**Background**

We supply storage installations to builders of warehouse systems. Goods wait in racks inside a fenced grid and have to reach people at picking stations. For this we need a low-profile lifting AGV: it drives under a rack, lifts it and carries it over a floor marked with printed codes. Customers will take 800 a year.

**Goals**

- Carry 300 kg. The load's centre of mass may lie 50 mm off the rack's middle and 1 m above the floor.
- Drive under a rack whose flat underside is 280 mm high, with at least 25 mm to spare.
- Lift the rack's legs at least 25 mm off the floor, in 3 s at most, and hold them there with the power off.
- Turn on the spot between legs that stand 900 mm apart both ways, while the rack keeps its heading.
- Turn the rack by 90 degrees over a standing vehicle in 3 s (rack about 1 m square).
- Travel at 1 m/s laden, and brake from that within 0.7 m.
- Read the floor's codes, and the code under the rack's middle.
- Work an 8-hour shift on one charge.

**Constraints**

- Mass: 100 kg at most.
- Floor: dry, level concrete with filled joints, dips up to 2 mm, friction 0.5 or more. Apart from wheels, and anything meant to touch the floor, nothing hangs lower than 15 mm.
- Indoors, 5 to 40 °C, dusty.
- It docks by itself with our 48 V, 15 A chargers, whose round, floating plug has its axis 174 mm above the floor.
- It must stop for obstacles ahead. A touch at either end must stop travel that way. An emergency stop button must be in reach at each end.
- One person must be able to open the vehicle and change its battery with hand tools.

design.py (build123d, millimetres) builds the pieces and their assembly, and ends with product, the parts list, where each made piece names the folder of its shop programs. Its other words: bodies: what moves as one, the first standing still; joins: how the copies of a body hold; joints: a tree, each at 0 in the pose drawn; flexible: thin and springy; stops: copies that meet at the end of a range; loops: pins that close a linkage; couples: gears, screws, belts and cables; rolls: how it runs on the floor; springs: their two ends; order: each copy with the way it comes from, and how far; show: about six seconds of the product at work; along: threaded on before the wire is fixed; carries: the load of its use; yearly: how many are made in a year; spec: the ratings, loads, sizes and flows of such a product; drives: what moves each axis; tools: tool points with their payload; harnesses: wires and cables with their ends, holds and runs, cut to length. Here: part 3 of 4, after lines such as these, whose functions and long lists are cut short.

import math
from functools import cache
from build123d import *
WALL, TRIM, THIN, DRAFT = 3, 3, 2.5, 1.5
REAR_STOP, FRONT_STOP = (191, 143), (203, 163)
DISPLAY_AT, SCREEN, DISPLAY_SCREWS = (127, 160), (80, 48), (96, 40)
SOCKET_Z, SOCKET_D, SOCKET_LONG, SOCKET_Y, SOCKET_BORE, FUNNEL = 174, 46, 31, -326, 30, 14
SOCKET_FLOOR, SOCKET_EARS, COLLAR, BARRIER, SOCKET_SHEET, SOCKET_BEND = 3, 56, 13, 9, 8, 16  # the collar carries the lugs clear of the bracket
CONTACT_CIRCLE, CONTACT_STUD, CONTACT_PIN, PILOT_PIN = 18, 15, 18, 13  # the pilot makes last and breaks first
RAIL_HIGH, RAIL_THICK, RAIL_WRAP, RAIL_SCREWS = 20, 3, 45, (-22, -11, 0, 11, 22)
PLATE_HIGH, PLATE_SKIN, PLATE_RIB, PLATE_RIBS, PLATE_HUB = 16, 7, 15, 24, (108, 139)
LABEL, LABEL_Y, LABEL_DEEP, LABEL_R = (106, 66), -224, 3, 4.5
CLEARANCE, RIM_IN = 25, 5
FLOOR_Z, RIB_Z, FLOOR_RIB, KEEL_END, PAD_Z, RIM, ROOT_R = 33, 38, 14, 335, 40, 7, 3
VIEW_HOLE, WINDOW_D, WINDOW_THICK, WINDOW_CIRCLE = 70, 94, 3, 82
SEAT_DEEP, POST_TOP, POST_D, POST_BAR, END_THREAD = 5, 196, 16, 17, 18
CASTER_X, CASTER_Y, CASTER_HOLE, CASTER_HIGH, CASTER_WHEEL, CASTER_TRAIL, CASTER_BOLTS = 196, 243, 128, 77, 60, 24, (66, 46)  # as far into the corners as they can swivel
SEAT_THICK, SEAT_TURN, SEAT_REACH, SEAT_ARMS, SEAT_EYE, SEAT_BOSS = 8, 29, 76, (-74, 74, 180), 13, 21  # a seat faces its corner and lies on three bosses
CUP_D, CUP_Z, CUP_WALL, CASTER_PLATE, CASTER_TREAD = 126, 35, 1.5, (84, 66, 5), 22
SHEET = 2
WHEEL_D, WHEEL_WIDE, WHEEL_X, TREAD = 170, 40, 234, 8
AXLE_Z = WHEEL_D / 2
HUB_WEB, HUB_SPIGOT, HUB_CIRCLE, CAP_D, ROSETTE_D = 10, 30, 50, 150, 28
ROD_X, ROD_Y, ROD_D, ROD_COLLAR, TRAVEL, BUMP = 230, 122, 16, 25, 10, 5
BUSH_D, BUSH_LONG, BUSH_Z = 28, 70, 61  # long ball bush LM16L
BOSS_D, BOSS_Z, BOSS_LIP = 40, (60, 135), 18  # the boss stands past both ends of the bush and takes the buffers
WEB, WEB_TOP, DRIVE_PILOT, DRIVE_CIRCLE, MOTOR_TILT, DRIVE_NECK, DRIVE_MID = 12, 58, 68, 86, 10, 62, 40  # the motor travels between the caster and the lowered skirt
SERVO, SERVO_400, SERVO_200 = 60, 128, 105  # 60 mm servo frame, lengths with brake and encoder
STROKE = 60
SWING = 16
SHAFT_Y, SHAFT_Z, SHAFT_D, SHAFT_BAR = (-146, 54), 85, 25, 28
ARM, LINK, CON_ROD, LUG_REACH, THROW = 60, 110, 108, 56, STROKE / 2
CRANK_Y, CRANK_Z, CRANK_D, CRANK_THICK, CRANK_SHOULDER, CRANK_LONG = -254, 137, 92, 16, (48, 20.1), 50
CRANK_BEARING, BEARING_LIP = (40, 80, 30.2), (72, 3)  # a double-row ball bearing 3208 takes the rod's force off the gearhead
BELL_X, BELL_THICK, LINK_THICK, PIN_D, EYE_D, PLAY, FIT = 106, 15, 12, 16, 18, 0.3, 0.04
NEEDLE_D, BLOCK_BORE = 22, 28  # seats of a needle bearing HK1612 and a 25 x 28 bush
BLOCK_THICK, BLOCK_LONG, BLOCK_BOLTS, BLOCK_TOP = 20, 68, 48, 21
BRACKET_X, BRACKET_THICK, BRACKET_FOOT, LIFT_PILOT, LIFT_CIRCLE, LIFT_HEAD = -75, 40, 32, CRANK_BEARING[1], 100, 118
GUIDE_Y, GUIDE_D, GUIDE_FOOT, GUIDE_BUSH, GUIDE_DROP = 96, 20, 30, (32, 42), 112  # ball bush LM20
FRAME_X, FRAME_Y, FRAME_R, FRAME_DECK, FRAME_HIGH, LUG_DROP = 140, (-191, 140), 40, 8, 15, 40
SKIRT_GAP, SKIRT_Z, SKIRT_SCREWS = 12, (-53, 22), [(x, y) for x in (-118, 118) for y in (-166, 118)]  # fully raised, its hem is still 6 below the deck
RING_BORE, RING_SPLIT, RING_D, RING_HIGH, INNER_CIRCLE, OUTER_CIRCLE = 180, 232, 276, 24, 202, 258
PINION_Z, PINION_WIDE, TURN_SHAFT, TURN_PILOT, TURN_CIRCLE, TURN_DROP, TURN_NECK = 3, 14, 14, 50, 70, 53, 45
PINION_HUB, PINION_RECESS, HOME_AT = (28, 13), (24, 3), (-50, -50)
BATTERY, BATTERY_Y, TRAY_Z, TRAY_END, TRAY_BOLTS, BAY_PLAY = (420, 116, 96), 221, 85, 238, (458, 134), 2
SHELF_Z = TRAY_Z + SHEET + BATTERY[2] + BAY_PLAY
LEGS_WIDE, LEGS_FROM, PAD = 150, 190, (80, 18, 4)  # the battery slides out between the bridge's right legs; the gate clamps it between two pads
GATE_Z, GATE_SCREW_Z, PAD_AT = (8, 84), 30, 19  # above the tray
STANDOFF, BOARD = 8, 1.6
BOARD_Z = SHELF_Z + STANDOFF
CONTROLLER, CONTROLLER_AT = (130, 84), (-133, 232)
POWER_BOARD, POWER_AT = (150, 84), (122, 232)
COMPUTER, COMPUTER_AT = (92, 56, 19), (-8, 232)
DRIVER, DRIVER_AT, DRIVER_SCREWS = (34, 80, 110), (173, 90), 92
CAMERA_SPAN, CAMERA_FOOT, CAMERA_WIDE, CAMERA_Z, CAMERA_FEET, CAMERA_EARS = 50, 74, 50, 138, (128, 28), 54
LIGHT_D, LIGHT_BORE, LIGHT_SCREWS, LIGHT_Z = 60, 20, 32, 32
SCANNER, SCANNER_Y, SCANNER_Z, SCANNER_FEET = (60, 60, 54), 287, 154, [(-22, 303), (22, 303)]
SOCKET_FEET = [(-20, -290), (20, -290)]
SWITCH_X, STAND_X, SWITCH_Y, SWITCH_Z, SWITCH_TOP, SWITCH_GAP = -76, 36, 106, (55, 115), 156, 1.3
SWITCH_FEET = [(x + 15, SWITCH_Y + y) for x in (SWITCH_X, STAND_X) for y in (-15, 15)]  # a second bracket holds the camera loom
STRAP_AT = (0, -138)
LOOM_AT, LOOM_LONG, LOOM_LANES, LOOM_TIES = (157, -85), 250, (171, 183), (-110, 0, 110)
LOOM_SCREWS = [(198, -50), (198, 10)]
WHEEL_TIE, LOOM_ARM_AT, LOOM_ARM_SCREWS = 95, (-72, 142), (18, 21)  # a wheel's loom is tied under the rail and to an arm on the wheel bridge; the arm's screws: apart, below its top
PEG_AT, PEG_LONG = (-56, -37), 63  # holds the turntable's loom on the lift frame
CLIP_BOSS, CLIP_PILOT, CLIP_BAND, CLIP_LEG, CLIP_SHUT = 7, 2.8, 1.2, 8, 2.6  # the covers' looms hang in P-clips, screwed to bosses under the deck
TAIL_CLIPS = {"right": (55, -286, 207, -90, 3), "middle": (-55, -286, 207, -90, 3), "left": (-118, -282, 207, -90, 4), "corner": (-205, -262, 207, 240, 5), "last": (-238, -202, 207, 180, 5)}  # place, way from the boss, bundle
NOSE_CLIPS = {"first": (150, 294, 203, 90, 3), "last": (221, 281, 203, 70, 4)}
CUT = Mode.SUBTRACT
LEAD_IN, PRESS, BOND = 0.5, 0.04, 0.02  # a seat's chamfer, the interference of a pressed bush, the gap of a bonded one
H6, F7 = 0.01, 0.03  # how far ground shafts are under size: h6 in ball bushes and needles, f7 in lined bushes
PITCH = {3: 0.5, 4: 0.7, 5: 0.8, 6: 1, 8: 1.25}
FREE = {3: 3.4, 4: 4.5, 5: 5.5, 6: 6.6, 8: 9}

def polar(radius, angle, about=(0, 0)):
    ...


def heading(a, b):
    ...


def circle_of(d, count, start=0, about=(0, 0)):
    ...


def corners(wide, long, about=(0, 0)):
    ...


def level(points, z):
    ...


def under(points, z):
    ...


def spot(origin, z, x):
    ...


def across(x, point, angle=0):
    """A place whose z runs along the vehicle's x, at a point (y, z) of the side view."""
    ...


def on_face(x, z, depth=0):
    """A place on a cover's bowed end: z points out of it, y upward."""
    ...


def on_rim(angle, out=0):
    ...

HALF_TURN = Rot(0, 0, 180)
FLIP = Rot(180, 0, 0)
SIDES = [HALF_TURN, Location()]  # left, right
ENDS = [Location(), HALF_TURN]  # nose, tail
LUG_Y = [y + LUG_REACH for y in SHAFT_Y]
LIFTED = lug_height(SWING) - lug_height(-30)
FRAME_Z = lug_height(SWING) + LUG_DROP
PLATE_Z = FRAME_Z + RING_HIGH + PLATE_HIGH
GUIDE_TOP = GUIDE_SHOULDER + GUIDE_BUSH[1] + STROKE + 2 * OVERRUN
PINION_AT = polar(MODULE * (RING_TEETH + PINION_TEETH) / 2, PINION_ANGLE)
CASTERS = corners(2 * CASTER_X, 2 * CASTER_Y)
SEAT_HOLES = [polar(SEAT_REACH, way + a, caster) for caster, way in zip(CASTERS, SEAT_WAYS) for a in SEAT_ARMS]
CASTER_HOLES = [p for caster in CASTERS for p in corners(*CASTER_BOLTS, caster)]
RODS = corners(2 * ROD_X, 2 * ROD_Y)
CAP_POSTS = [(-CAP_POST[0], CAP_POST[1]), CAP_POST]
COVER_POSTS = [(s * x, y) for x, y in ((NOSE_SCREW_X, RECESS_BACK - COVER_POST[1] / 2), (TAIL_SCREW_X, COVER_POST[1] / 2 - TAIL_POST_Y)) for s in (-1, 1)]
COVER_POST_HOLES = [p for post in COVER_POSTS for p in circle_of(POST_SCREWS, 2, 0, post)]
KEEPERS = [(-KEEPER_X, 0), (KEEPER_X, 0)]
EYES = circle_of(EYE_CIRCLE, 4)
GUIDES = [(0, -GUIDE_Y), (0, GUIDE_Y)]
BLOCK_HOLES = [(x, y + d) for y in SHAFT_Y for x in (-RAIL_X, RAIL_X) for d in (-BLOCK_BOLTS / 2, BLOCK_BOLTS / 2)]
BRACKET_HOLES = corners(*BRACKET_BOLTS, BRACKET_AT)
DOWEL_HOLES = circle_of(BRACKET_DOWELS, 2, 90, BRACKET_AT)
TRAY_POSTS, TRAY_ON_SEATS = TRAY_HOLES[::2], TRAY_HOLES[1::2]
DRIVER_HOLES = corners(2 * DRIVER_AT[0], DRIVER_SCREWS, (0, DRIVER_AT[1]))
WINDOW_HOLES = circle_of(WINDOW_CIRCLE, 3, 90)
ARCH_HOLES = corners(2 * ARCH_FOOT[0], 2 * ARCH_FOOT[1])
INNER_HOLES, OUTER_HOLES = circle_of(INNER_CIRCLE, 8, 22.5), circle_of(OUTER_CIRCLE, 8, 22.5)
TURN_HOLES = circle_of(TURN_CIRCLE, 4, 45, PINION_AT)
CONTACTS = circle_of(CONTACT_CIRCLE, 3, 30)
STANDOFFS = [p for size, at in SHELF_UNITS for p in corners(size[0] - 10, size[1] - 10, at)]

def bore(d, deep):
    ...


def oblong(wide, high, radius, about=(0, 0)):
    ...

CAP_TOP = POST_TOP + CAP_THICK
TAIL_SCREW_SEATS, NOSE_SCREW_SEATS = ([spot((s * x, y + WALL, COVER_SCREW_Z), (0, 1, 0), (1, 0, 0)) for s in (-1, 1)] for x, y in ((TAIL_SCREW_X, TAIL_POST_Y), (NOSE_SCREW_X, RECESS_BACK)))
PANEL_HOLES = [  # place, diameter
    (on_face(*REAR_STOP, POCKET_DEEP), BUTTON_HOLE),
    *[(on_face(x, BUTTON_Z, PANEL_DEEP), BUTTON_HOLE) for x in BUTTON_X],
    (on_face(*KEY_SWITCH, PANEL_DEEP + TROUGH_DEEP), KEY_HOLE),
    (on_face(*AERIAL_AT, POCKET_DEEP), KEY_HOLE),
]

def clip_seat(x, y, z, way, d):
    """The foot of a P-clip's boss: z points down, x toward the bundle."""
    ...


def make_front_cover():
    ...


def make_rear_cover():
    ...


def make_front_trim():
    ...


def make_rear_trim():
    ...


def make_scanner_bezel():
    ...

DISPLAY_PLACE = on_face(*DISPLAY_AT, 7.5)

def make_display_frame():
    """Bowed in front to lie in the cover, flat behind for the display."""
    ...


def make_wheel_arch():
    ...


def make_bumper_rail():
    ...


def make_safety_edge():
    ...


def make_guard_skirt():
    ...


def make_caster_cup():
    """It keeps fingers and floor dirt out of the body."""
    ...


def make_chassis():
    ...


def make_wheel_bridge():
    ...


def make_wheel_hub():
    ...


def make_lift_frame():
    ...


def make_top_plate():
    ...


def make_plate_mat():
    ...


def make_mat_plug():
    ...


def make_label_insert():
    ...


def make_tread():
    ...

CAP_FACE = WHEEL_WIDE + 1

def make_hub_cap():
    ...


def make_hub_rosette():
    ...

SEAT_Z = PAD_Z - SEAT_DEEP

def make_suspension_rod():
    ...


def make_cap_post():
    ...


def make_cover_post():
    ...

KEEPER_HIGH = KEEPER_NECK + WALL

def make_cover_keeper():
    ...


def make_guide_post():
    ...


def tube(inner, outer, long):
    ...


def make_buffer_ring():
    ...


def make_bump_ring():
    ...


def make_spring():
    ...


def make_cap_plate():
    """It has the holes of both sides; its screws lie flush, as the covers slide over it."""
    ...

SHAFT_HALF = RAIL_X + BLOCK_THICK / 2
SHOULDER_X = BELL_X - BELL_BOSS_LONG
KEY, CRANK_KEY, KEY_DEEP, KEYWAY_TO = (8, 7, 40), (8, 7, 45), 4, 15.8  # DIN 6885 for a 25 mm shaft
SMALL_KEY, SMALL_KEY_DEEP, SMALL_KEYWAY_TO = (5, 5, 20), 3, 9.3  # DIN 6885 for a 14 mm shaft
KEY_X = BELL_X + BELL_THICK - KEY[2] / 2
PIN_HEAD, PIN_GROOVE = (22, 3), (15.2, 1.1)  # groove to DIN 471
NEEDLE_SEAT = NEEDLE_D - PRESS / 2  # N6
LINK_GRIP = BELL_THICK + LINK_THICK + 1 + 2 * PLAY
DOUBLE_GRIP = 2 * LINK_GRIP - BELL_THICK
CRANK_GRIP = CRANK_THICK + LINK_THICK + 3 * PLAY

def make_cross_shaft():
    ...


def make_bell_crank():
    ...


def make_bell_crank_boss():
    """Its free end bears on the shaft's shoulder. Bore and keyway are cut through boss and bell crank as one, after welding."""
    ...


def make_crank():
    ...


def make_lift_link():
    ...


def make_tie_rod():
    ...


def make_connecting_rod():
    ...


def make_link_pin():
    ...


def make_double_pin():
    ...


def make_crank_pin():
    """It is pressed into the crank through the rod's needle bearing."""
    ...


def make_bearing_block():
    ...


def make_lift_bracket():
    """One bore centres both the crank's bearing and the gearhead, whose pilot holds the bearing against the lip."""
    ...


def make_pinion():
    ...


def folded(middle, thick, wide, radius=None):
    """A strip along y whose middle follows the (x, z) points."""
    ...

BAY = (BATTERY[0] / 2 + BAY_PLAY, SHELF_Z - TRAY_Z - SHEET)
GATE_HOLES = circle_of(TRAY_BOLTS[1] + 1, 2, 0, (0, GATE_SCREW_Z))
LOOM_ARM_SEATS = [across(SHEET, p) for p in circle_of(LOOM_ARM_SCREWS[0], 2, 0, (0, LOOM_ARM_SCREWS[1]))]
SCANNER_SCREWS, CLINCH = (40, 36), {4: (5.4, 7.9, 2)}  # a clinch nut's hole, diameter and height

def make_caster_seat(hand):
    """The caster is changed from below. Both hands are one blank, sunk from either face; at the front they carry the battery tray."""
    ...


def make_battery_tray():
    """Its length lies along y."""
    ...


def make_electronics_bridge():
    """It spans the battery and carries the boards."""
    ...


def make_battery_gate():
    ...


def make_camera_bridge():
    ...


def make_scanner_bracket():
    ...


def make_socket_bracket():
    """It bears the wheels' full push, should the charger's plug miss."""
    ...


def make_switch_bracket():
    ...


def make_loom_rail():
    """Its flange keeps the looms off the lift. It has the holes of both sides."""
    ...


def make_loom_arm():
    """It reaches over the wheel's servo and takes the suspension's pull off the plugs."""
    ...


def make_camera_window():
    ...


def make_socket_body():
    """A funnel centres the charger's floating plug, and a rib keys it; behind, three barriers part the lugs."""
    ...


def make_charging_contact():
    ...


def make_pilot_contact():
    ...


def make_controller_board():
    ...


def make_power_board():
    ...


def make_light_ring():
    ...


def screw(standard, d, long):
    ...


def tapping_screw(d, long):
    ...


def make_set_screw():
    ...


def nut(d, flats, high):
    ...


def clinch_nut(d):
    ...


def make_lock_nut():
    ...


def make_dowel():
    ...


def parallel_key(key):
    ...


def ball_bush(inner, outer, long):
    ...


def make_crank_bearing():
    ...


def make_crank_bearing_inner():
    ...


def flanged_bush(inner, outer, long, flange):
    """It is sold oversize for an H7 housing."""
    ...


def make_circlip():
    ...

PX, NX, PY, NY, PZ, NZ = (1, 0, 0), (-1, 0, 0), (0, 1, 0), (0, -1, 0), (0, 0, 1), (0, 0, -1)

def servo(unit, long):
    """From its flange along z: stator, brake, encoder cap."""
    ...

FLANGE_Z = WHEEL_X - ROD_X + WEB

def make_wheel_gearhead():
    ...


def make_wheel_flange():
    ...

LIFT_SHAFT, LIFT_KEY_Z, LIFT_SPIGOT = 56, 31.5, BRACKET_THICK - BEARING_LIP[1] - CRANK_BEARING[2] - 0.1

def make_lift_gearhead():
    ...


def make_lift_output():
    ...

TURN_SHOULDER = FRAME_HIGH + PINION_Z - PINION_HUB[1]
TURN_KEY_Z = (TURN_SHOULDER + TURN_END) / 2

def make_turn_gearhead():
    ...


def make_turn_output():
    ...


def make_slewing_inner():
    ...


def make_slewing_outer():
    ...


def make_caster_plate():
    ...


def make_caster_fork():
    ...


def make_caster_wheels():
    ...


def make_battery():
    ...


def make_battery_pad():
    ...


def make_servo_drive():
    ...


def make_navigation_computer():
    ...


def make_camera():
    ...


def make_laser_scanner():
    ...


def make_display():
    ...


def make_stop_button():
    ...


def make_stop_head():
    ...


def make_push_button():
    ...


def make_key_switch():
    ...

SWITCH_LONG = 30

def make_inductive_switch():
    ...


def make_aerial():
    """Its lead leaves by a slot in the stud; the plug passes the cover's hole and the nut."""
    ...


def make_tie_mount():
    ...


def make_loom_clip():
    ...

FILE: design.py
def p_clip(d):
    """A nylon band round the bundle, its two legs under one screw."""
    wide, screw_x = 10, CLIP_LEG + d / 2
    loop, bend, end = (d + CLIP_BAND) / 2, 1 + CLIP_BAND / 2, screw_x + wide / 2
    lower, upper = CLIP_BAND / 2, CLIP_SHUT - CLIP_BAND / 2
    fall = math.degrees(math.asin((lower + loop - upper - bend) / (loop + bend)))
    knee = polar(loop + bend, -fall, (0, lower + loop))
    with BuildPart() as clip:
        with BuildLine(Plane.XZ) as path:
            Line((end, lower), (0, lower))
            CenterArc((0, lower + loop), loop, -90, -270 - fall)
            CenterArc(knee, bend, 180 - fall, 90 + fall)
            Line((knee[0], upper), (end, upper))
        with BuildSketch(Plane((end, 0, lower), x_dir=(0, 1, 0), z_dir=(-1, 0, 0))):
            Rectangle(wide, CLIP_BAND)
        sweep(path=path.line)
        with Locations((screw_x, 0, CLIP_SHUT)):
            bore(4.4, CLIP_SHUT)
        fillet(clip.edges().filter_by(Axis.Z).group_by(Axis.X)[-1], 4)
    return clip.part


def make_edge_guard():
    """It grips a sheet's edge, which lies along x at y = 0."""
    with BuildPart() as guard:
        with BuildSketch(Plane.YZ):
            add(oblong(7, SHEET + 1.6, 1.2, (2.3, 0)))
            Rectangle(8, SHEET, align=(Align.MIN, Align.CENTER), mode=CUT)
        extrude(amount=20, both=True)
    return guard.part


def make_antistatic_strap():
    with BuildPart() as strap:
        add(folded([(-9, -1), (12, -1), (30, 1 - CLEARANCE), (48, 1 - CLEARANCE)], 2, 16))  # its end trails on the floor
        bore(FREE[4], 2)
    return strap.part


# ================================================================ where each copy stands
AXLE = (0, AXLE_Z)
SHAFTS = [(y, SHAFT_Z) for y in SHAFT_Y]
ARM_PINS = [polar(ARM, SWING, s) for s in SHAFTS]
TIE_PINS = [polar(ARM, SWING + 90, s) for s in SHAFTS]
LUG_PINS = [(y, FRAME_Z - LUG_DROP) for y in LUG_Y]
CRANK = (CRANK_Y, CRANK_Z)
CRANK_REACH = math.dist(CRANK, TIE_PINS[0])
CRANK_ANGLE = heading(CRANK, TIE_PINS[0]) - math.degrees(math.acos((THROW**2 + CRANK_REACH**2 - CON_ROD**2) / (2 * THROW * CRANK_REACH)))
CRANK_PIN = polar(THROW, CRANK_ANGLE, CRANK)
BELL_OUT = BELL_X + BELL_THICK
LINK_X, TIE_X = BELL_X - 1 - PLAY, BELL_OUT + 1 + PLAY  # the faces next to the bell cranks
CRANK_X = LINK_X - LINK_THICK - 2 * PLAY
LINKS = [(s, k) for k in (0, 1) for s in (-1, 1)]
MOTOR_WAY = Vector(0, *polar(1, 180 - MOTOR_TILT))
FRAME = Pos(0, 0, FRAME_Z)
LIFT_DRIVE = across(BRACKET_X + BRACKET_THICK, CRANK) * FLIP
LIFT_OUTPUT = across(BRACKET_X + BRACKET_THICK, CRANK, CRANK_ANGLE + 180) * FLIP
TURN_DRIVE = FRAME * Pos(*PINION_AT, -FRAME_HIGH)
SOCKET = spot((0, SOCKET_Y, SOCKET_Z), NY, PX)
CAMERAS = [Pos(0, 0, CAMERA_Z + SHEET), Pos(0, 0, CAMERA_Z) * Rot(0, 180, 0)]
HUBS = [side * across(WHEEL_X, AXLE) for side in SIDES]
BRIDGES = [side * across(ROD_X, AXLE) for side in SIDES]
LOOM_ARMS = [Pos(s * (ROD_X + 2 - WEB), *LOOM_ARM_AT) * side * Rot(0, 180, 0) for s, side in zip((-1, 1), SIDES)]
STOPS = [on_face(*FRONT_STOP), HALF_TURN * PANEL_HOLES[0][0]]
BUTTONS = [HALF_TURN * place for place, _ in PANEL_HOLES[1:5]]
KEY_PLACE = HALF_TURN * PANEL_HOLES[5][0]
AERIAL_PLACE = HALF_TURN * PANEL_HOLES[6][0]
SWITCH_FACE = BELL_OUT - LINK_GRIP - PIN_HEAD[1] - SWITCH_GAP


def outward(side, x, point):
    """At x from the middle on that side, with z pointing outward."""
    return across(side * x, point) * (FLIP if side < 0 else Location())


def slab(side, x0, x1, point, turn=0):
    """For a flat piece that fills x0 to x1 on that side."""
    return across(min(side * x0, side * x1), point, turn)


HEAD = Pos(0, 0, -PIN_HEAD[1])
LINK_PINS = [outward(s, BELL_OUT - LINK_GRIP, pins[k]) for pins in (ARM_PINS, LUG_PINS) for s, k in LINKS] + [outward(s, BELL_X + LINK_GRIP, TIE_PINS[k]) * FLIP for s, k in LINKS[1:]]
DOUBLE_PIN = outward(-1, BELL_X + LINK_GRIP, TIE_PINS[0]) * FLIP
THROW_PIN = across(CRANK_THICK - CRANK_X - CRANK_GRIP, CRANK_PIN, CRANK_ANGLE + 90)
CONTACT_PLACES = [SOCKET * Pos(*p, SOCKET_FLOOR - COLLAR - CONTACT_STUD) for p in CONTACTS]
GATE = across(BAY[0] + SHEET, (BATTERY_Y, TRAY_Z + SHEET))
COVER_CLIPS, CLIP_SIZES = [*NOSE_CLIPS.values(), *TAIL_CLIPS.values()], (3, 4, 5)

AT = {
    "Chassis": [Location()],
    "Caster seat": [turn * Pos(CASTER_X, CASTER_Y, CASTER_HIGH) for turn in SIDES],
    "Mirrored caster seat": [turn * Pos(CASTER_X, -CASTER_Y, CASTER_HIGH) for turn in SIDES],
    "Caster cup": level(CASTERS, 0),
    "Caster plate": level(CASTERS, 0),
    "Caster fork": level(CASTERS, 0),
    "Caster wheels": [across(x, (y - CASTER_TRAIL, CASTER_WHEEL / 2)) for x, y in CASTERS],
    "Caster screw": under(CASTER_HOLES, CASTER_HIGH - CASTER_PLATE[2]),
    "Seat screw": level(SEAT_HOLES, CASTER_HIGH + SEAT_THICK),
    "Antistatic strap": [Pos(*STRAP_AT, CLEARANCE) * Rot(0, 0, -90)],
    "Strap screw": under([STRAP_AT], CLEARANCE - 2),
    "Cap post": level(CAP_POSTS, SEAT_Z),
    "Cover post": level(COVER_POSTS, PAD_Z),
    "Cover post screw": under(COVER_POST_HOLES, CLEARANCE),
    "Post screw": under(CAP_POSTS + GUIDES, CLEARANCE),
    "Wheel bridge": BRIDGES,
    "Loom arm": LOOM_ARMS,
    "Loom arm screw": [arm * seat for arm in LOOM_ARMS for seat in LOOM_ARM_SEATS],
    "Suspension bush": level(RODS, BUSH_Z),
    "Wheel gearhead": [side * across(ROD_X - WEB, AXLE, tilt) for side, tilt in zip(SIDES, (MOTOR_TILT, 180 - MOTOR_TILT))],
    "Wheel servo": [spot(Vector(s * (ROD_X - WEB - DRIVE_MID), *AXLE) + MOTOR_WAY * DRIVE_NECK, MOTOR_WAY, (0, *polar(1, 90 - MOTOR_TILT))) for s in (-1, 1)],
    "Wheel flange": [hub * Pos(0, 0, -FLANGE_Z) for hub in HUBS],
    "Gearhead screw": [bridge * Pos(*p) for bridge in BRIDGES for p in circle_of(DRIVE_CIRCLE, 6)],
    "Wheel hub": HUBS,
    "Tread": HUBS,
    "Wheel screw": [hub * Pos(*p, HUB_WEB) for hub in HUBS for p in circle_of(HUB_CIRCLE, 6)],
    "Hub cap": HUBS,
    "Hub rosette": [hub * Pos(0, 0, CAP_FACE) for hub in HUBS],
    "Hub cap screw": [hub * Pos(0, 0, CAP_FACE + 4) for hub in HUBS],
    "Buffer ring": level(RODS, PAD_Z),
    "Suspension rod": level(RODS, SEAT_Z),
    "Bump ring": level(RODS, BOSS_Z[1] + TRAVEL),
    "Rod screw": under(RODS, CLEARANCE),
    "Spring": level(RODS, BOSS_Z[1]),
    "Cap plate": [side * Pos(0, 0, POST_TOP) for side in SIDES],
    "Loom rail": [Pos(s * LOOM_AT[0], LOOM_AT[1], POST_TOP - SHEET) * side for s, side in zip((-1, 1), SIDES)],
    "Edge guard": level([(s * (LOOM_AT[0] + 26), LOOM_AT[1] - LOOM_LONG / 2) for s in (-1, 1)], POST_TOP - SHEET / 2),
    "Loom rail screw": under([(s * x, y) for s in (-1, 1) for x, y in LOOM_SCREWS], POST_TOP - SHEET),
    "Cap plate screw": level(RODS + CAP_POSTS, CAP_TOP),
    "Cross shaft": [across(-SHAFT_HALF, s, SWING) for s in SHAFTS],
    "Key": [across(s * KEY_X, SHAFTS[k], SWING) * Pos(SHAFT_D / 2 - KEY_DEEP, 0, 0) for s, k in LINKS],
    "Crank key": [LIFT_OUTPUT * Pos(SHAFT_D / 2 - KEY_DEEP, 0, LIFT_KEY_Z)],
    "Bell crank": [slab(s, BELL_X, BELL_OUT, SHAFTS[k], SWING) for s, k in LINKS],
    "Bell crank boss": [slab(s, SHOULDER_X, BELL_X, SHAFTS[k], SWING) for s, k in LINKS],
    "Bearing block": [slab(s, SHAFT_HALF - BLOCK_THICK, SHAFT_HALF, SHAFTS[k]) for s, k in LINKS],
    "Shaft bush": [outward(s, SHAFT_HALF - BLOCK_THICK, SHAFTS[k]) for s, k in LINKS],
    "Block screw": level(BLOCK_HOLES, SHAFT_Z + BLOCK_TOP),
    "Lift link": [slab(s, LINK_X - LINK_THICK, LINK_X, ARM_PINS[k], heading(ARM_PINS[k], LUG_PINS[k])) for s, k in LINKS],
    "Link bush": [outward(s, LINK_X, pins[k]) * FLIP for s, k in LINKS for pins in (ARM_PINS, LUG_PINS)],
    "Tie rod": [slab(s, TIE_X, TIE_X + LINK_THICK, TIE_PINS[0]) for s in (-1, 1)],
    "Tie bush": [outward(s, TIE_X, p) for s in (-1, 1) for p in TIE_PINS],
    "Connecting rod": [across(-LINK_X, CRANK_PIN, heading(CRANK_PIN, TIE_PINS[0]))],
    "Rod bush": [across(-LINK_X, TIE_PINS[0])],
    "Needle bearing": [across(-LINK_X, CRANK_PIN)],
    "Link pin": [place * HEAD for place in LINK_PINS],
    "Double pin": [DOUBLE_PIN * HEAD],
    "Crank pin": [THROW_PIN * HEAD],
    "Circlip": [place * Pos(0, 0, grip + 0.05) for place, grip in [*[(p, LINK_GRIP) for p in LINK_PINS], (DOUBLE_PIN, DOUBLE_GRIP)]],
    "Crank": [across(-CRANK_X, CRANK, CRANK_ANGLE + 180)],
    "Crank bearing": [across(BRACKET_X + BEARING_LIP[1], CRANK)],
    "Crank bearing inner ring": [across(BRACKET_X + BEARING_LIP[1], CRANK)],
    "Set screw": [across(CRANK_THICK / 2 - CRANK_X, CRANK, CRANK_ANGLE + 180) * across(SHAFT_D / 2 - KEY_DEEP + KEY[1] + 10, (0, 0))],
    "Lift bracket": [across(BRACKET_X, CRANK)],
    "Dowel": level(DOWEL_HOLES, PAD_Z - 11),
    "Bracket screw": level(BRACKET_HOLES, PAD_Z + BRACKET_FOOT),
    "Lift gearhead": [LIFT_DRIVE],
    "Lift servo": [spot((BRACKET_X + BRACKET_THICK + LIFT_HEAD, *CRANK), PX, PZ)],
    "Lift output": [LIFT_OUTPUT],
    "Lift drive screw": [LIFT_DRIVE * place for place in under(circle_of(LIFT_CIRCLE, 4, 45), -10)],
    "Guide post": level(GUIDES, SEAT_Z + 0.5),
    "Stop washer": level(GUIDES, GUIDE_TOP),
    "Stop screw": level(GUIDES, GUIDE_TOP + 2),
    "Lift frame": [FRAME],
    "Guide bush": level(GUIDES, FRAME_Z - GUIDE_DROP),
    "Turn gearhead": [TURN_DRIVE],
    "Turn servo": [TURN_DRIVE * spot((-TURN_NECK, 0, -TURN_DROP), NX, PY)],
    "Turn output": [TURN_DRIVE],
    "Turn drive screw": level(TURN_HOLES, FRAME_Z),
    "Pinion key": [TURN_DRIVE * Pos(TURN_SHAFT / 2 - SMALL_KEY_DEEP, 0, TURN_KEY_Z)],
    "Pinion": [TURN_DRIVE * Pos(0, 0, TURN_SHOULDER)],
    "Pinion washer": [FRAME * Pos(*PINION_AT, PINION_Z + PINION_WIDE - 3)],
    "Pinion screw": [FRAME * Pos(*PINION_AT, PINION_Z + PINION_WIDE - 1.8)],
    "Slewing inner ring": [FRAME],
    "Slewing outer ring": [FRAME],
    "Ring screw": level(INNER_HOLES, FRAME_Z + RING_HIGH - 12.5),
    "Guard skirt": [FRAME],
    "Skirt screw": level(SKIRT_SCREWS, FRAME_Z + WALL),
    "Top plate": [Pos(0, 0, PLATE_Z)],
    "Plate screw": level(OUTER_HOLES, PLATE_Z),
    "Home target screw": under([HOME_AT], PLATE_Z - PLATE_HIGH),
    "Plate mat": [Pos(0, 0, PLATE_Z)],
    "Mat plug": level(EYES, PLATE_Z),
    "Label insert": [Pos(0, LABEL_Y, PLATE_Z - LABEL_DEEP)],
    "Camera window": [Pos(0, 0, PAD_Z), FRAME],
    "Window screw": level(WINDOW_HOLES, PAD_Z + WINDOW_THICK) + level(WINDOW_HOLES, FRAME_Z + WINDOW_THICK),
    "Camera bridge": [Pos(0, 0, PAD_Z)],
    "Camera": CAMERAS,
    "Camera screw": level(circle_of(CAMERA_EARS, 2), CAMERA_Z + SHEET + 3),
    "Camera nut": under(circle_of(CAMERA_EARS, 2), CAMERA_Z - 3),
    "Light ring": [camera * Pos(0, 0, LIGHT_Z) for camera in CAMERAS],
    "Light screw": [camera * Pos(*p, LIGHT_Z + BOARD) for camera in CAMERAS for p in circle_of(LIGHT_SCREWS, 2)],
    "Foot screw": level(corners(*CAMERA_FEET) + SWITCH_FEET + SCANNER_FEET, PAD_Z + SHEET),
    "Switch bracket": [Pos(x, SWITCH_Y, PAD_Z) for x in (SWITCH_X, STAND_X)],
    "Inductive switch": [outward(-1, SWITCH_FACE - SWITCH_LONG, (SWITCH_Y, z)) for z in SWITCH_Z] + [FRAME * Pos(*HOME_AT, RING_HIGH - 3.3 - SWITCH_GAP - SWITCH_LONG)],
    "Switch nut": [across(x, (SWITCH_Y, z)) for x in (SWITCH_X - 4, SWITCH_X + SHEET) for z in SWITCH_Z] + [FRAME * Pos(*HOME_AT)],
    "Scanner bracket": [Pos(0, SCANNER_Y - SHEET, PAD_Z) * Rot(0, 0, 90)],
    "Laser scanner": [Pos(0, SCANNER_Y, SCANNER_Z)],
    "Scanner screw": [spot((x, SCANNER_Y - SHEET, z), NY, PX) for x, z in corners(*SCANNER_SCREWS, (0, SCANNER_Z))],
    "Socket bracket": [Pos(0, SOCKET_Y, PAD_Z) * Rot(0, 0, 90)],
    "Socket bracket screw": level(SOCKET_FEET, PAD_Z + SOCKET_SHEET),
    "Socket body": [SOCKET],
    "Socket screw": [SOCKET * Pos(*p, SOCKET_FLOOR) for p in circle_of(SOCKET_EARS, 2)],
    "Charging contact": CONTACT_PLACES[::2],
    "Pilot contact": CONTACT_PLACES[1:2],
    "Contact nut": [SOCKET * place for z in (0, -5.7) for place in under(CONTACTS, z - COLLAR)],
    "Servo drive": level([(-DRIVER_AT[0], DRIVER_AT[1]), DRIVER_AT], PAD_Z),
    "Servo drive screw": level(DRIVER_HOLES, PAD_Z + 3),
    "Battery tray": [Pos(0, BATTERY_Y, TRAY_Z) * Rot(0, 0, 90)],
    "Battery": [Pos(SHEET / 2, BATTERY_Y, TRAY_Z + SHEET)],
    "Battery pad": [across(x, (BATTERY_Y, TRAY_Z + SHEET + PAD_AT)) for x in (-BAY[0], BAY[0] + SHEET - PAD[2])],
    "Electronics bridge": [Pos(0, BATTERY_Y, TRAY_Z + SHEET)],
    "Battery gate": [GATE],
    "Gate nut": [GATE * place for place in under(GATE_HOLES, -SHEET)],
    "Gate screw": [GATE * place for place in level(GATE_HOLES, SHEET)],
    "Tray screw": level(TRAY_POSTS, TRAY_Z + 2 * SHEET),
    "Tray front screw": level(TRAY_ON_SEATS, TRAY_Z + 2 * SHEET),
    "Standoff": level(STANDOFFS, SHELF_Z),
    "Controller board": [Pos(*CONTROLLER_AT, BOARD_Z)],
    "Power board": [Pos(*POWER_AT, BOARD_Z)],
    "Navigation computer": [Pos(*COMPUTER_AT, BOARD_Z)],
    "Board screw": level(STANDOFFS, BOARD_Z + BOARD),
    "Tie mount": [spot((-DRIVER_AT[0], DRIVER_AT[1] + DRIVER[1] / 2, 135), PY, PZ), spot((24 - CASTER_X, -CASTER_Y + 6, CASTER_HIGH + SEAT_THICK), PZ, PY)],
    "Loom clip": [FRAME * Pos(*PEG_AT, -PEG_LONG)],
    "Clip screw": under([PEG_AT], FRAME_Z - PEG_LONG - 2.6),
    "Bumper rail": ENDS,
    "Rail screw": [end * on_rim(a, RAIL_THICK) for end in ENDS for a in RAIL_SCREWS],
    "Safety edge": ENDS,
    "Front cover": ENDS[:1],
    "Front trim": ENDS[:1],
    "Scanner bezel": ENDS[:1],
    "Display frame": [DISPLAY_PLACE],
    "Display": [DISPLAY_PLACE],
    "Display screw": [DISPLAY_PLACE * place for place in under(corners(*DISPLAY_SCREWS), -6 - BOARD)],
    "Rear cover": ENDS[1:],
    "Rear trim": ENDS[1:],
    "Stop button": STOPS,
    "Stop head": STOPS,
    "Push button": BUTTONS,
    "Panel nut": [place * Pos(0, 0, -panel) * FLIP for place, panel in zip(STOPS + BUTTONS, (WALL + 0.1, WALL, *[WALL + 0.1] * 4))],
    "Key switch": [KEY_PLACE],
    "Key switch nut": [KEY_PLACE * Pos(0, 0, -WALL - 0.05) * FLIP],
    "Aerial": [AERIAL_PLACE],
    "Aerial nut": [AERIAL_PLACE * Pos(0, 0, -WALL) * FLIP],
    **{f"Cover clip {d} mm": [clip_seat(*clip) * Pos(CLIP_LEG + d / 2, 0) * HALF_TURN for clip in COVER_CLIPS if clip[-1] == d] for d in CLIP_SIZES},
    "Cover clip screw": [clip_seat(*clip) * Pos(0, 0, CLIP_SHUT) for clip in COVER_CLIPS],
    "Cover keeper": level(KEEPERS, CAP_TOP),
    "Keeper screw": level(KEEPERS, CAP_TOP + KEEPER_HIGH),
    "Cover screw": NOSE_SCREW_SEATS + [HALF_TURN * seat for seat in TAIL_SCREW_SEATS],
    "Wheel arch": SIDES,
    "Arch screw": under(ARCH_HOLES, CLEARANCE - THIN),
}


def placed(name, piece):
    return [place * piece for place in AT[name]]


if __name__ == "__main__":
    pin_bush = flanged_bush(PIN_D, EYE_D, 12, 24)
    assembly = Compound(children=[
        *placed("Chassis", make_chassis()),  # Chassis
        *placed("Caster seat", make_caster_seat(1)),  # Caster seat
        *placed("Mirrored caster seat", make_caster_seat(-1)),  # Mirrored caster seat
        *placed("Caster cup", make_caster_cup()),  # Caster cup
        *placed("Caster plate", make_caster_plate()),  # Caster plate
        *placed("Caster fork", make_caster_fork()),  # Caster fork
        *placed("Caster wheels", make_caster_wheels()),  # Caster wheels
        *placed("Caster screw", screw(4762, 6, 12)),  # Caster screw
        *placed("Seat screw", screw(10642, 8, 20)),  # Seat screw
        *placed("Antistatic strap", make_antistatic_strap()),  # Antistatic strap
        *placed("Strap screw", screw(7380, 4, 10)),  # Strap screw
        *placed("Cap post", make_cap_post()),  # Cap post
        *placed("Cover post", make_cover_post()),  # Cover post
        *placed("Cover post screw", screw(10642, 5, 25)),  # Cover post screw
        *placed("Post screw", screw(10642, 8, 25)),  # Post screw
        *placed("Wheel bridge", make_wheel_bridge()),  # Wheel bridge
        *placed("Loom arm", make_loom_arm()),  # Loom arm
        *placed("Loom arm screw", screw(7380, 4, 10)),  # Loom arm screw
        *placed("Suspension bush", ball_bush(ROD_D, BUSH_D, BUSH_LONG)),  # Suspension bush
        *placed("Wheel gearhead", make_wheel_gearhead()),  # Wheel gearhead
        *placed("Wheel servo", servo("Wheel servo", SERVO_400)),  # Wheel servo
        *placed("Wheel flange", make_wheel_flange()),  # Wheel flange
        *placed("Gearhead screw", screw(10642, 6, 20)),  # Gearhead screw
        *placed("Wheel hub", make_wheel_hub()),  # Wheel hub
        *placed("Tread", make_tread()),  # Tread
        *placed("Wheel screw", screw(4762, 6, 20)),  # Wheel screw
        *placed("Hub cap", make_hub_cap()),  # Hub cap
        *placed("Hub rosette", make_hub_rosette()),  # Hub rosette
        *placed("Hub cap screw", screw(10642, 6, 45)),  # Hub cap screw
        *placed("Buffer ring", make_buffer_ring()),  # Buffer ring
        *placed("Suspension rod", make_suspension_rod()),  # Suspension rod
        *placed("Bump ring", make_bump_ring()),  # Bump ring
        *placed("Rod screw", screw(10642, 8, 25)),  # Rod screw
        *placed("Spring", make_spring()),  # Spring
        *placed("Cap plate", make_cap_plate()),  # Cap plate
        *placed("Loom rail", make_loom_rail()),  # Loom rail
        *placed("Edge guard", make_edge_guard()),  # Edge guard
        *placed("Loom rail screw", screw(7380, 4, 8)),  # Loom rail screw
        *placed("Cap plate screw", screw(10642, 8, 35)),  # Cap plate screw
        *placed("Cross shaft", make_cross_shaft()),  # Cross shaft
        *placed("Key", parallel_key(KEY)),  # Key
        *placed("Bell crank", make_bell_crank()),  # Bell crank
        *placed("Bell crank boss", make_bell_crank_boss()),  # Bell crank boss
        *placed("Bearing block", make_bearing_block()),  # Bearing block
        *placed("Shaft bush", flanged_bush(SHAFT_D, BLOCK_BORE, 21.5, 35)),  # Shaft bush
        *placed("Block screw", screw(4762, 8, 60)),  # Block screw
        *placed("Lift link", make_lift_link()),  # Lift link
        *placed("Link bush", pin_bush),  # Link bush
        *placed("Tie rod", make_tie_rod()),  # Tie rod
        *placed("Tie bush", pin_bush),  # Tie bush
        *placed("Connecting rod", make_connecting_rod()),  # Connecting rod
        *placed("Rod bush", pin_bush),  # Rod bush
        *placed("Needle bearing", tube(PIN_D + 2 * H6, NEEDLE_SEAT + PRESS, LINK_THICK)),  # Needle bearing
        *placed("Link pin", make_link_pin()),  # Link pin
        *placed("Double pin", make_double_pin()),  # Double pin
        *placed("Crank pin", make_crank_pin()),  # Crank pin
        *placed("Circlip", make_circlip()),  # Circlip
        *placed("Crank", make_crank()),  # Crank
        *placed("Crank key", parallel_key(CRANK_KEY)),  # Crank key
        *placed("Crank bearing", make_crank_bearing()),  # Crank bearing
        *placed("Crank bearing inner ring", make_crank_bearing_inner()),  # Crank bearing inner ring
        *placed("Set screw", make_set_screw()),  # Set screw
        *placed("Lift bracket", make_lift_bracket()),  # Lift bracket
        *placed("Dowel", make_dowel()),  # Dowel
        *placed("Bracket screw", screw(4762, 8, 45)),  # Bracket screw
        *placed("Lift gearhead", make_lift_gearhead()),  # Lift gearhead
        *placed("Lift servo", servo("Lift servo", SERVO_400)),  # Lift servo
        *placed("Lift output", make_lift_output()),  # Lift output
        *placed("Lift drive screw", screw(4762, 6, 25)),  # Lift drive screw
        *placed("Guide post", make_guide_post()),  # Guide post
        *placed("Stop washer", tube(8.4, 24, 2)),  # Stop washer
        *placed("Stop screw", screw(7380, 8, 16)),  # Stop screw
        *placed("Lift frame", make_lift_frame()),  # Lift frame
        *placed("Guide bush", ball_bush(GUIDE_D, *GUIDE_BUSH)),  # Guide bush
        *placed("Turn gearhead", make_turn_gearhead()),  # Turn gearhead
        *placed("Turn servo", servo("Turn servo", SERVO_200)),  # Turn servo
        *placed("Turn output", make_turn_output()),  # Turn output
        *placed("Turn drive screw", screw(10642, 5, 25)),  # Turn drive screw
        *placed("Pinion key", parallel_key(SMALL_KEY)),  # Pinion key
        *placed("Pinion", make_pinion()),  # Pinion
        *placed("Pinion washer", tube(5.3, 20, 1.2)),  # Pinion washer
        *placed("Pinion screw", screw(7380, 5, 12)),  # Pinion screw
        *placed("Slewing inner ring", make_slewing_inner()),  # Slewing inner ring
        *placed("Slewing outer ring", make_slewing_outer()),  # Slewing outer ring
        *placed("Ring screw", screw(4762, 8, 25)),  # Ring screw
        *placed("Guard skirt", make_guard_skirt()),  # Guard skirt
        *placed("Skirt screw", screw(7380, 4, 10)),  # Skirt screw
        *placed("Top plate", make_top_plate()),  # Top plate
        *placed("Plate screw", screw(10642, 8, 30)),  # Plate screw
        *placed("Home target screw", screw(7380, 6, 10)),  # Home target screw
        *placed("Plate mat", make_plate_mat()),  # Plate mat
        *placed("Mat plug", make_mat_plug()),  # Mat plug
        *placed("Label insert", make_label_insert()),  # Label insert
        *placed("Camera window", make_camera_window()),  # Camera window
        *placed("Window screw", screw(7380, 3, 10)),  # Window screw
        *placed("Camera bridge", make_camera_bridge()),  # Camera bridge
        *placed("Camera", make_camera()),  # Camera
        *placed("Camera screw", screw(4762, 4, 14)),  # Camera screw
        *placed("Camera nut", make_lock_nut()),  # Camera nut
        *placed("Light ring", make_light_ring()),  # Light ring
        *placed("Light screw", screw(7380, 3, 6)),  # Light screw
        *placed("Foot screw", screw(7380, 4, 10)),  # Foot screw
        *placed("Switch bracket", make_switch_bracket()),  # Switch bracket
        *placed("Inductive switch", make_inductive_switch()),  # Inductive switch
        *placed("Switch nut", nut(8, 13, 4)),  # Switch nut
        *placed("Scanner bracket", make_scanner_bracket()),  # Scanner bracket

        *placed("Laser scanner", make_laser_scanner()),  # Laser scanner
        *placed("Scanner screw", screw(7380, 4, 8)),  # Scanner screw
        *placed("Socket bracket", make_socket_bracket()),  # Socket bracket
        *placed("Socket bracket screw", screw(4762, 8, 20)),  # Socket bracket screw
        *placed("Socket body", make_socket_body()),  # Socket body
        *placed("Socket screw", screw(7380, 4, 10)),  # Socket screw
        *placed("Charging contact", make_charging_contact()),  # Charging contact
        *placed("Pilot contact", make_pilot_contact()),  # Pilot contact
        *placed("Contact nut", nut(5, 8, 4.7)),  # Contact nut
        *placed("Servo drive", make_servo_drive()),  # Servo drive
        *placed("Servo drive screw", screw(7380, 4, 12)),  # Servo drive screw
        *placed("Battery tray", make_battery_tray()),  # Battery tray
        *placed("Battery", make_battery()),  # Battery
        *placed("Battery pad", make_battery_pad()),  # Battery pad
        *placed("Electronics bridge", make_electronics_bridge()),  # Electronics bridge
        *placed("Battery gate", make_battery_gate()),  # Battery gate
        *placed("Gate nut", clinch_nut(4)),  # Gate nut
        *placed("Gate screw", screw(7380, 4, 10)),  # Gate screw
        *placed("Tray screw", screw(4762, 5, 16)),  # Tray screw
        *placed("Tray front screw", screw(4762, 5, 10)),  # Tray front screw
        *placed("Standoff", tube(3, 4.2, STANDOFF)),  # Standoff
        *placed("Controller board", make_controller_board()),  # Controller board
        *placed("Power board", make_power_board()),  # Power board
        *placed("Navigation computer", make_navigation_computer()),  # Navigation computer
        *placed("Board screw", screw(7380, 3, 6)),  # Board screw
        *placed("Tie mount", make_tie_mount()),  # Tie mount
        *placed("Loom clip", make_loom_clip()),  # Loom clip
        *placed("Clip screw", screw(7380, 4, 10)),  # Clip screw
        *placed("Bumper rail", make_bumper_rail()),  # Bumper rail
        *placed("Rail screw", screw(10642, 4, 10)),  # Rail screw
        *placed("Safety edge", make_safety_edge()),  # Safety edge
        *placed("Front cover", make_front_cover()),  # Front cover
        *placed("Front trim", make_front_trim()),  # Front trim
        *placed("Scanner bezel", make_scanner_bezel()),  # Scanner bezel
        *placed("Display frame", make_display_frame()),  # Display frame
        *placed("Display", make_display()),  # Display
        *placed("Display screw", tapping_screw(2.9, 6.5)),  # Display screw
        *placed("Rear cover", make_rear_cover()),  # Rear cover
        *placed("Rear trim", make_rear_trim()),  # Rear trim
        *placed("Stop button", make_stop_button()),  # Stop button
        *placed("Stop head", make_stop_head()),  # Stop head
        *placed("Push button", make_push_button()),  # Push button
        *placed("Panel nut", nut(16, 19, 3)),  # Panel nut
        *placed("Key switch", make_key_switch()),  # Key switch
        *placed("Key switch nut", nut(12, 14, 2.5)),  # Key switch nut
        *placed("Aerial", make_aerial()),  # Aerial
        *placed("Aerial nut", nut(12, 14, 2.5)),  # Aerial nut
        *placed("Cover clip 3 mm", p_clip(3)),  # Cover clip 3 mm
        *placed("Cover clip 4 mm", p_clip(4)),  # Cover clip 4 mm
        *placed("Cover clip 5 mm", p_clip(5)),  # Cover clip 5 mm
        *placed("Cover clip screw", tapping_screw(3.5, 9.5)),  # Cover clip screw
        *placed("Cover keeper", make_cover_keeper()),  # Cover keeper
        *placed("Keeper screw", screw(7380, 5, 20)),  # Keeper screw
        *placed("Cover screw", screw(4762, 4, 14)),  # Cover screw
        *placed("Wheel arch", make_wheel_arch()),  # Wheel arch
        *placed("Arch screw", screw(7380, 4, 10)),  # Arch screw
    ])

# ================================================================ the product
BLACK, ORANGE, BLACK_PAINT, MOTOR_PAINT = "#111214 plastic", "#f5822e plastic", "#141517 paint", "#26282b paint"
CASTER = "twin-wheel AGV swivel castor, 60 x 22 crowned polyurethane wheels on ball bearings, 77 high, 2400 N"
BALL_BEARING = "double-row angular contact ball bearing 3208-2RS, 40 x 80 x 30.2"
WHEEL_UNIT = "right-angle servo gearmotor 48 V 400 W, 15:1, flange output, brake and encoder"
LIFT_UNIT = "planetary servo gearmotor 48 V 400 W, 200:1, 150 Nm, brake and encoder"
TURN_UNIT = "right-angle servo gearmotor 48 V 200 W, 30:1, brake and encoder"
SLEWING_RING = "four-point ball slewing bearing, bore 180, 144 outside teeth of module 2, sealed"
PIN_BUSH, LINED = "PTFE-lined plain bush with collar, 16/18/24 x 12", "mild steel strip with sintered bronze and PTFE lining"
STOP_UNIT = "emergency stop button 16 mm, short body, twist release, 2 NC"


def made(folder, material, finish):
    return {"folder": folder, "material": material, "finish": finish}


def unit(name, material, finish, grams, threads=()):
    return {"bought": name, "material": material, "finish": finish, "grams": grams, **({"threads": threads} if threads else {})}


def tapped(d, points, z, deep, pitch=None):
    return [{"male": False, "d": d, "pitch": pitch or PITCH[d], "from": [x, y, z], "to": [x, y, z - deep]} for x, y in points]


def male(d, pitch, z0, z1):
    return [{"male": True, "d": d, "pitch": pitch, "from": [0, 0, z0], "to": [0, 0, z1]}]


def some(name, *numbers):
    return [f"{name}-{n}" for n in numbers]


def every(*names):
    return [copy for name in names for copy in some(name, *range(1, len(AT[name]) + 1))]


def share(k, parts, *names):
    """Of each piece, the copies that belong to the k-th of so many like units."""
    return [copy for name in names for copy in every(name)[k * len(AT[name]) // parts : (k + 1) * len(AT[name]) // parts]]


def place_of(copy):
    name, _, number = copy.rpartition("-")
    return AT[name][int(number) - 1]


def point_on(copy, at=(0, 0, 0)):
    return list((place_of(copy) * Pos(*at)).position)


def way_on(copy, way=PZ):
    return [round(b - a, 6) for a, b in zip(point_on(copy), point_on(copy, way))]


def put(copies, way=None, travel=50):
    return {"put": copies, **({"from": way, "travel": travel} if way else {})}


def along_own(copies, way=PZ, travel=30):
    return [put([copy], way_on(copy, way), travel) for copy in copies]


def built(name, steps, way, travel):
    """A group that is built on the bench, and the step that brings it."""
    return [{"group": name, "steps": steps}, put(["@" + name], way, travel)]


def bushed(copy, bushes, way, travel):
    return built(copy.lower().replace("-", " "), [put([copy]), *along_own(bushes, NZ)], way, travel)


def clip_copy(clip):
    return f"Cover clip {clip[-1]} mm-{[c for c in COVER_CLIPS if c[-1] == clip[-1]].index(clip) + 1}"


def clipped(clips):
    return [put([clip_copy(clip) for clip in clips.values()], NZ, 20), put(some("Cover clip screw", *[COVER_CLIPS.index(clip) + 1 for clip in clips.values()]), NZ, 20)]


def hinge(name, on, at, axis=PX, **more):
    return {"name": name, "type": "hinge", "on": on, "moves": name, "at": at, "axis": axis, **more}


SIDE_NAMES = ["left", "right"]
CASTER_NAMES = [f"{end} {side} caster" for side in SIDE_NAMES for end in ("rear", "front")]
CASTER_SEATS = ["Caster seat-1", *every("Mirrored caster seat"), "Caster seat-2"]
SHAFT_NAMES = ["rear shaft", "front shaft"]
LINK_NAMES = [f"{end} {side} link" for end in ("rear", "front") for side in SIDE_NAMES]

BODIES = {
    "chassis": every("Chassis"),
    **{f"{side} bridge": share(k, 2, "Wheel bridge", "Loom arm", "Loom arm screw", "Suspension bush", "Wheel gearhead", "Wheel servo", "Gearhead screw") for k, side in enumerate(SIDE_NAMES)},
    **{f"{side} wheel": share(k, 2, "Wheel flange", "Wheel hub", "Tread", "Wheel screw", "Hub cap", "Hub rosette", "Hub cap screw") for k, side in enumerate(SIDE_NAMES)},
    **{name: share(k, 4, "Caster fork") for k, name in enumerate(CASTER_NAMES)},
    **{name + " wheel": share(k, 4, "Caster wheels") for k, name in enumerate(CASTER_NAMES)},
    "lift crank": every("Lift output", "Crank", "Set screw", "Crank pin", "Crank key", "Crank bearing inner ring"),
    "connecting rod": every("Connecting rod", "Rod bush", "Needle bearing"),
    "rear shaft": share(0, 2, "Cross shaft", "Bell crank", "Bell crank boss") + some("Key", 1, 2) + some("Link pin", 1, 2, 9) + ["Double pin-1"] + some("Circlip", 1, 2, 9, 12),
    "front shaft": share(1, 2, "Cross shaft", "Bell crank", "Bell crank boss") + some("Key", 3, 4) + some("Link pin", 3, 4, 10, 11) + some("Circlip", 3, 4, 10, 11),
    **{f"{side} tie rod": share(k, 2, "Tie rod", "Tie bush") for k, side in enumerate(SIDE_NAMES)},
    **{name: share(k, 4, "Lift link", "Link bush") for k, name in enumerate(LINK_NAMES)},
    "lift frame": every("Lift frame", "Guide bush", "Turn gearhead", "Turn servo", "Turn drive screw", "Slewing inner ring", "Ring screw", "Guard skirt", "Skirt screw", "Loom clip", "Clip screw")
    + share(1, 2, "Camera window", "Window screw") + some("Link pin", 5, 6, 7, 8) + some("Circlip", 5, 6, 7, 8) + ["Inductive switch-3", "Switch nut-5"],
    "pinion": every("Turn output", "Pinion key", "Pinion", "Pinion washer", "Pinion screw"),
    "turntable": every("Slewing outer ring", "Top plate", "Plate screw", "Home target screw", "Plate mat", "Mat plug", "Label insert"),
}

JOINTS = [
    *[{"name": f"{side} suspension", "type": "slide", "on": "chassis", "moves": f"{side} bridge", "at": [s * ROD_X, ROD_Y, AXLE_Z], "axis": PZ, "range": [-TRAVEL, TRAVEL]} for s, side in zip((-1, 1), SIDE_NAMES)],
    *[hinge(f"{side} wheel", f"{side} bridge", [s * (WHEEL_X + WHEEL_WIDE / 2), *AXLE], NX) for s, side in zip((-1, 1), SIDE_NAMES)],
    *[hinge(name, "chassis", [x, y, CASTER_HIGH - 10], PZ) for name, (x, y) in zip(CASTER_NAMES, CASTERS)],
    *[hinge(name + " wheel", name, [x, y - CASTER_TRAIL, CASTER_WHEEL / 2], NX) for name, (x, y) in zip(CASTER_NAMES, CASTERS)],
    hinge("lift crank", "chassis", [BRACKET_X, *CRANK], NX, range=[round(CRANK_ANGLE, 1), round(CRANK_ANGLE + 180, 1)]),
    hinge("connecting rod", "lift crank", [LINK_THICK / 2 - LINK_X, *CRANK_PIN]),
    *[hinge(name, "chassis", [0, *at]) for name, at in zip(SHAFT_NAMES, SHAFTS)],
    *[hinge(f"{side} tie rod", "rear shaft", [s * (TIE_X + LINK_THICK / 2), *TIE_PINS[0]]) for s, side in zip((-1, 1), SIDE_NAMES)],
    *[hinge(name, SHAFT_NAMES[k], [s * (LINK_X - LINK_THICK / 2), *ARM_PINS[k]]) for name, (s, k) in zip(LINK_NAMES, LINKS)],
    {"name": "lift", "type": "slide", "on": "chassis", "moves": "lift frame", "at": [0, GUIDE_Y, FRAME_Z - GUIDE_DROP], "axis": PZ, "range": [round(-LIFTED, 2), round(STROKE - LIFTED, 2)]},
    hinge("turntable", "lift frame", [0, 0, FRAME_Z + RING_HIGH / 2], PZ),
    hinge("pinion", "lift frame", [*PINION_AT, FRAME_Z], PZ),
]

LOOPS = [
    {"between": ["connecting rod", "rear shaft"], "at": [LINK_THICK / 2 - LINK_X, *TIE_PINS[0]], "axis": PX},
    *[{"between": [f"{side} tie rod", "front shaft"], "at": [s * (TIE_X + LINK_THICK / 2), *TIE_PINS[1]], "axis": PX} for s, side in zip((-1, 1), SIDE_NAMES)],
    *[{"between": [name, "lift frame"], "at": [s * (LINK_X - LINK_THICK / 2), *LUG_PINS[k]], "axis": PX} for name, (s, k) in zip(LINK_NAMES, LINKS)],
]

# Ball bushes sit in H7 bores with retaining compound. The mat has a peel-off adhesive and lifts to reach the plate's screws.
# Each boss is MAG welded to its bell crank on a mandrel, with a 4 mm fillet all round; left and right cranks have it on opposite faces
JOINS = [
    *[[copy, every(seat)[k], how] for name, seat, how in (
        ("Suspension bush", "Wheel bridge", "glue"), ("Shaft bush", "Bearing block", "press"), ("Link bush", "Lift link", "press"), ("Tie bush", "Tie rod", "press"),
        ("Rod bush", "Connecting rod", "press"), ("Needle bearing", "Connecting rod", "press"), ("Guide bush", "Lift frame", "glue"), ("Dowel", "Chassis", "press"),
        ("Standoff", "Electronics bridge", "press"), ("Tread", "Wheel hub", "overmould"), ("Safety edge", "Bumper rail", "glue"), ("Gate nut", "Electronics bridge", "press"),
        ("Buffer ring", "Chassis", "glue"), ("Plate mat", "Top plate", "glue"), ("Label insert", "Top plate", "glue"), ("Front trim", "Front cover", "glue"), ("Scanner bezel", "Front cover", "glue"),
        ("Display frame", "Front cover", "glue"), ("Rear trim", "Rear cover", "glue"),
        ("Edge guard", "Loom rail", "glue"), ("Bump ring", "Suspension rod", "glue"), ("Mat plug", "Top plate", "glue"),
        ("Crank bearing inner ring", "Crank", "press"), ("Crank pin", "Crank", "press"), ("Bell crank boss", "Bell crank", "weld"),
    ) for k in range(len(AT[seat])) for copy in share(k, len(AT[seat]), name)],
    *[[copy, seat, "glue"] for copy, seat in zip(every("Tie mount", "Battery pad"), ("Servo drive-1", "Caster seat-1", "Electronics bridge-1", "Battery gate-1"))],
    *[[cup, seat, "glue"] for cup, seat in zip(every("Caster cup"), CASTER_SEATS)],
    *[[clip, shaft, "snap"] for clip, shaft in zip(every("Circlip"), every("Link pin", "Double pin"))],
]

ORDER = [
    put(["Chassis-1"]),
    *[step for k, name in enumerate(CASTER_NAMES) for step in built(name + " seat", [put([CASTER_SEATS[k]]), put(share(k, 4, "Caster cup"), NZ)], PZ, 100)],
    put(every("Seat screw", "Dowel"), PZ),
    *[put(share(k, 4, "Caster plate", "Caster fork", "Caster wheels"), NZ, 80) for k in range(4)], put(every("Caster screw"), NZ, 80),
    put(["Antistatic strap-1"], NZ), put(["Strap screw-1"], NZ),
    put(["Camera window-1"], PZ), put(share(0, 2, "Window screw"), PZ),
    put(["Socket bracket-1"], PZ, 80), put(every("Socket bracket screw"), PZ, 180), *along_own(["Tie mount-2"]),
    *[step for k, name in enumerate(SHAFT_NAMES) for step in built(name, [
        put(share(k, 2, "Cross shaft")), *along_own(some("Key", 2 * k + 1, 2 * k + 2), PX),
        *[step for n, way, inward in ((2 * k + 1, NX, PX), (2 * k + 2, PX, NX)) for step in built(f"bell crank {n}", [put(some("Bell crank", n)), put(some("Bell crank boss", n), inward)], way, 80)],
        *[step for n, way in ((2 * k, NX), (2 * k + 1, PX)) for step in bushed(every("Bearing block")[n], share(n, 4, "Shaft bush"), way, 30) + bushed(every("Lift link")[n], share(n, 4, "Link bush"), PY, 50)],
        *along_own(some("Link pin", 2 * k + 1, 2 * k + 2), NZ, 40), *along_own(some("Circlip", 2 * k + 1, 2 * k + 2)),
    ], PZ, 100)],
    put(every("Block screw"), PZ, 70),
    *built("crank unit", [
        put(["Lift bracket-1"]), put(every("Crank bearing", "Crank bearing inner ring"), PX),
        *built("crank", [put(["Crank-1"]), *bushed("Connecting rod-1", every("Rod bush", "Needle bearing"), NX, 30), put(["Crank pin-1"], NX, 40)], NX, 50),
    ], PZ, 160),
    put(every("Bracket screw"), PZ, 150),
    *built("lift drive", [put(every("Lift gearhead", "Lift servo", "Lift output")), *along_own(["Crank key-1"], PX, 10)], PX, 60),
    put(every("Lift drive screw"), PX, 30), *along_own(["Set screw-1"], PZ, 40),
    *bushed("Tie rod-1", share(0, 2, "Tie bush"), NX, 30), *bushed("Tie rod-2", share(1, 2, "Tie bush"), PX, 30),
    *along_own(some("Link pin", 9, 10, 11) + ["Double pin-1"], NZ, 55), *along_own(some("Circlip", 9, 10, 11, 12), PZ, 10),
    put(every("Guide post", "Cap post", "Cover post"), PZ, 200), put(every("Post screw", "Cover post screw"), NZ),
    *built("cameras", [
        put(["Camera bridge-1"]), put(["Camera-1"], PZ), put(["Camera-2"], NZ, 110), put(every("Camera screw"), PZ), put(every("Camera nut"), NZ),
        *along_own(every("Light ring", "Light screw")),
    ], PZ, 200),
    *built("end switches", [put(["Switch bracket-1"]), put(some("Inductive switch", 1, 2), NX), put(some("Switch nut", 1, 2), NX), put(some("Switch nut", 3, 4), PX)], PZ, 200),
    put(["Switch bracket-2"], PZ, 200), put(every("Foot screw")[:8], PZ, 180),
    *built("lift frame", [
        put(["Lift frame-1"]), put(every("Guide bush"), NZ),
        *built("turning drive", [put(every("Turn gearhead", "Turn servo", "Turn output")), put(["Pinion key-1"], PX, 10)], NZ, 130), put(every("Turn drive screw"), PZ),
        put(["Inductive switch-3"], NZ), put(["Switch nut-5"], PZ), put(["Camera window-2"], PZ), put(share(1, 2, "Window screw"), PZ),
        put(["Loom clip-1"], NZ), put(["Clip screw-1"], NZ),
    ], PZ, 150),
    {"put": ["Link pin-5"], "path": [[36, 0, 0], [0, 30, 0], [-130, 0, 0]]}, *along_own(some("Link pin", 6, 7, 8), NZ, 36), *along_own(some("Circlip", 5, 6, 7, 8)),
    put(every("Stop washer"), PZ, 70), put(every("Stop screw"), PZ, 80),
    put(every("Slewing inner ring", "Slewing outer ring"), PZ), put(every("Ring screw"), PZ),
    *along_own(every("Pinion", "Pinion washer", "Pinion screw")),
    put(every("Servo drive"), PZ, 220), put(every("Servo drive screw"), PZ),
    put(every("Buffer ring"), PZ),
    *[step for k, (side, out, inward) in enumerate(zip(SIDE_NAMES, (NX, PX), (PX, NX))) for step in built(f"{side} drive unit", [
        put(share(k, 2, "Wheel bridge")), put(share(k, 2, "Suspension bush"), NZ, 80), put(share(k, 2, "Loom arm"), inward), put(share(k, 2, "Loom arm screw"), inward),
        put(share(k, 2, "Wheel gearhead", "Wheel servo", "Wheel flange"), inward), put(share(k, 2, "Gearhead screw"), out),
    ], PZ, 240)],
    *[step for k in range(4) for step in built(f"suspension rod {k + 1}", [put(share(k, 4, "Suspension rod")), put(share(k, 4, "Bump ring"), NZ, 120)], PZ, 120)],
    put(every("Rod screw"), NZ), put(every("Spring"), PZ, 80),
    *[step for k, side in enumerate(SIDE_NAMES) for step in built(f"{side} cap plate", [put(share(k, 2, "Cap plate")), put(share(k, 2, "Loom rail"), NZ), put(share(k, 2, "Loom rail screw"), NZ), put(share(k, 2, "Edge guard"), NY)], PZ, 50)],
    put(every("Cap plate screw", "Cover keeper"), PZ), put(every("Keeper screw"), PZ),
    *[step for k, (side, out, inward) in enumerate(zip(SIDE_NAMES, (NX, PX), (PX, NX))) for step in [
        *built(f"{side} wheel", [put(share(k, 2, "Wheel hub")), put(share(k, 2, "Tread"), out)], out, 60),
        *[put(share(k, 2, name), out, 60) for name in ("Wheel screw", "Hub cap", "Hub rosette", "Hub cap screw")],
    ]],
    *built("charging socket", [put(["Socket body-1"]), put(every("Charging contact", "Pilot contact"), NY, 60), put(share(0, 2, "Contact nut"), PY), put(share(1, 2, "Contact nut"), PY)], NY, 40),
    put(every("Socket screw"), NY),
    put(every("Battery tray", "Scanner bracket"), PZ, 200), put(every("Foot screw")[8:], PZ, 180), put(["Laser scanner-1"], PY), put(every("Scanner screw"), NY),
    *along_own(["Tie mount-1"], PZ, 8),
    *built("electronics", [
        put(["Electronics bridge-1"]), put(every("Standoff"), NZ), put(every("Gate nut"), NX), put(["Battery pad-1"], PX),
        put(every("Controller board", "Power board", "Navigation computer"), PZ), put(every("Board screw"), PZ),
    ], PZ, 200),
    put(every("Tray screw", "Tray front screw"), PZ), put(["Battery-1"], PX, 500),
    *built("gate", [put(["Battery gate-1"]), put(["Battery pad-2"], NX)], PX, 50), put(every("Gate screw"), PX),
    put(["Guard skirt-1"], PZ, 80), put(every("Skirt screw"), PZ),
    *along_own(every("Bumper rail"), PY), *along_own(every("Rail screw")), *along_own(every("Safety edge"), PY),
    put(["Wheel arch-1"], NX), put(["Wheel arch-2"], PX), put(every("Arch screw"), NZ),
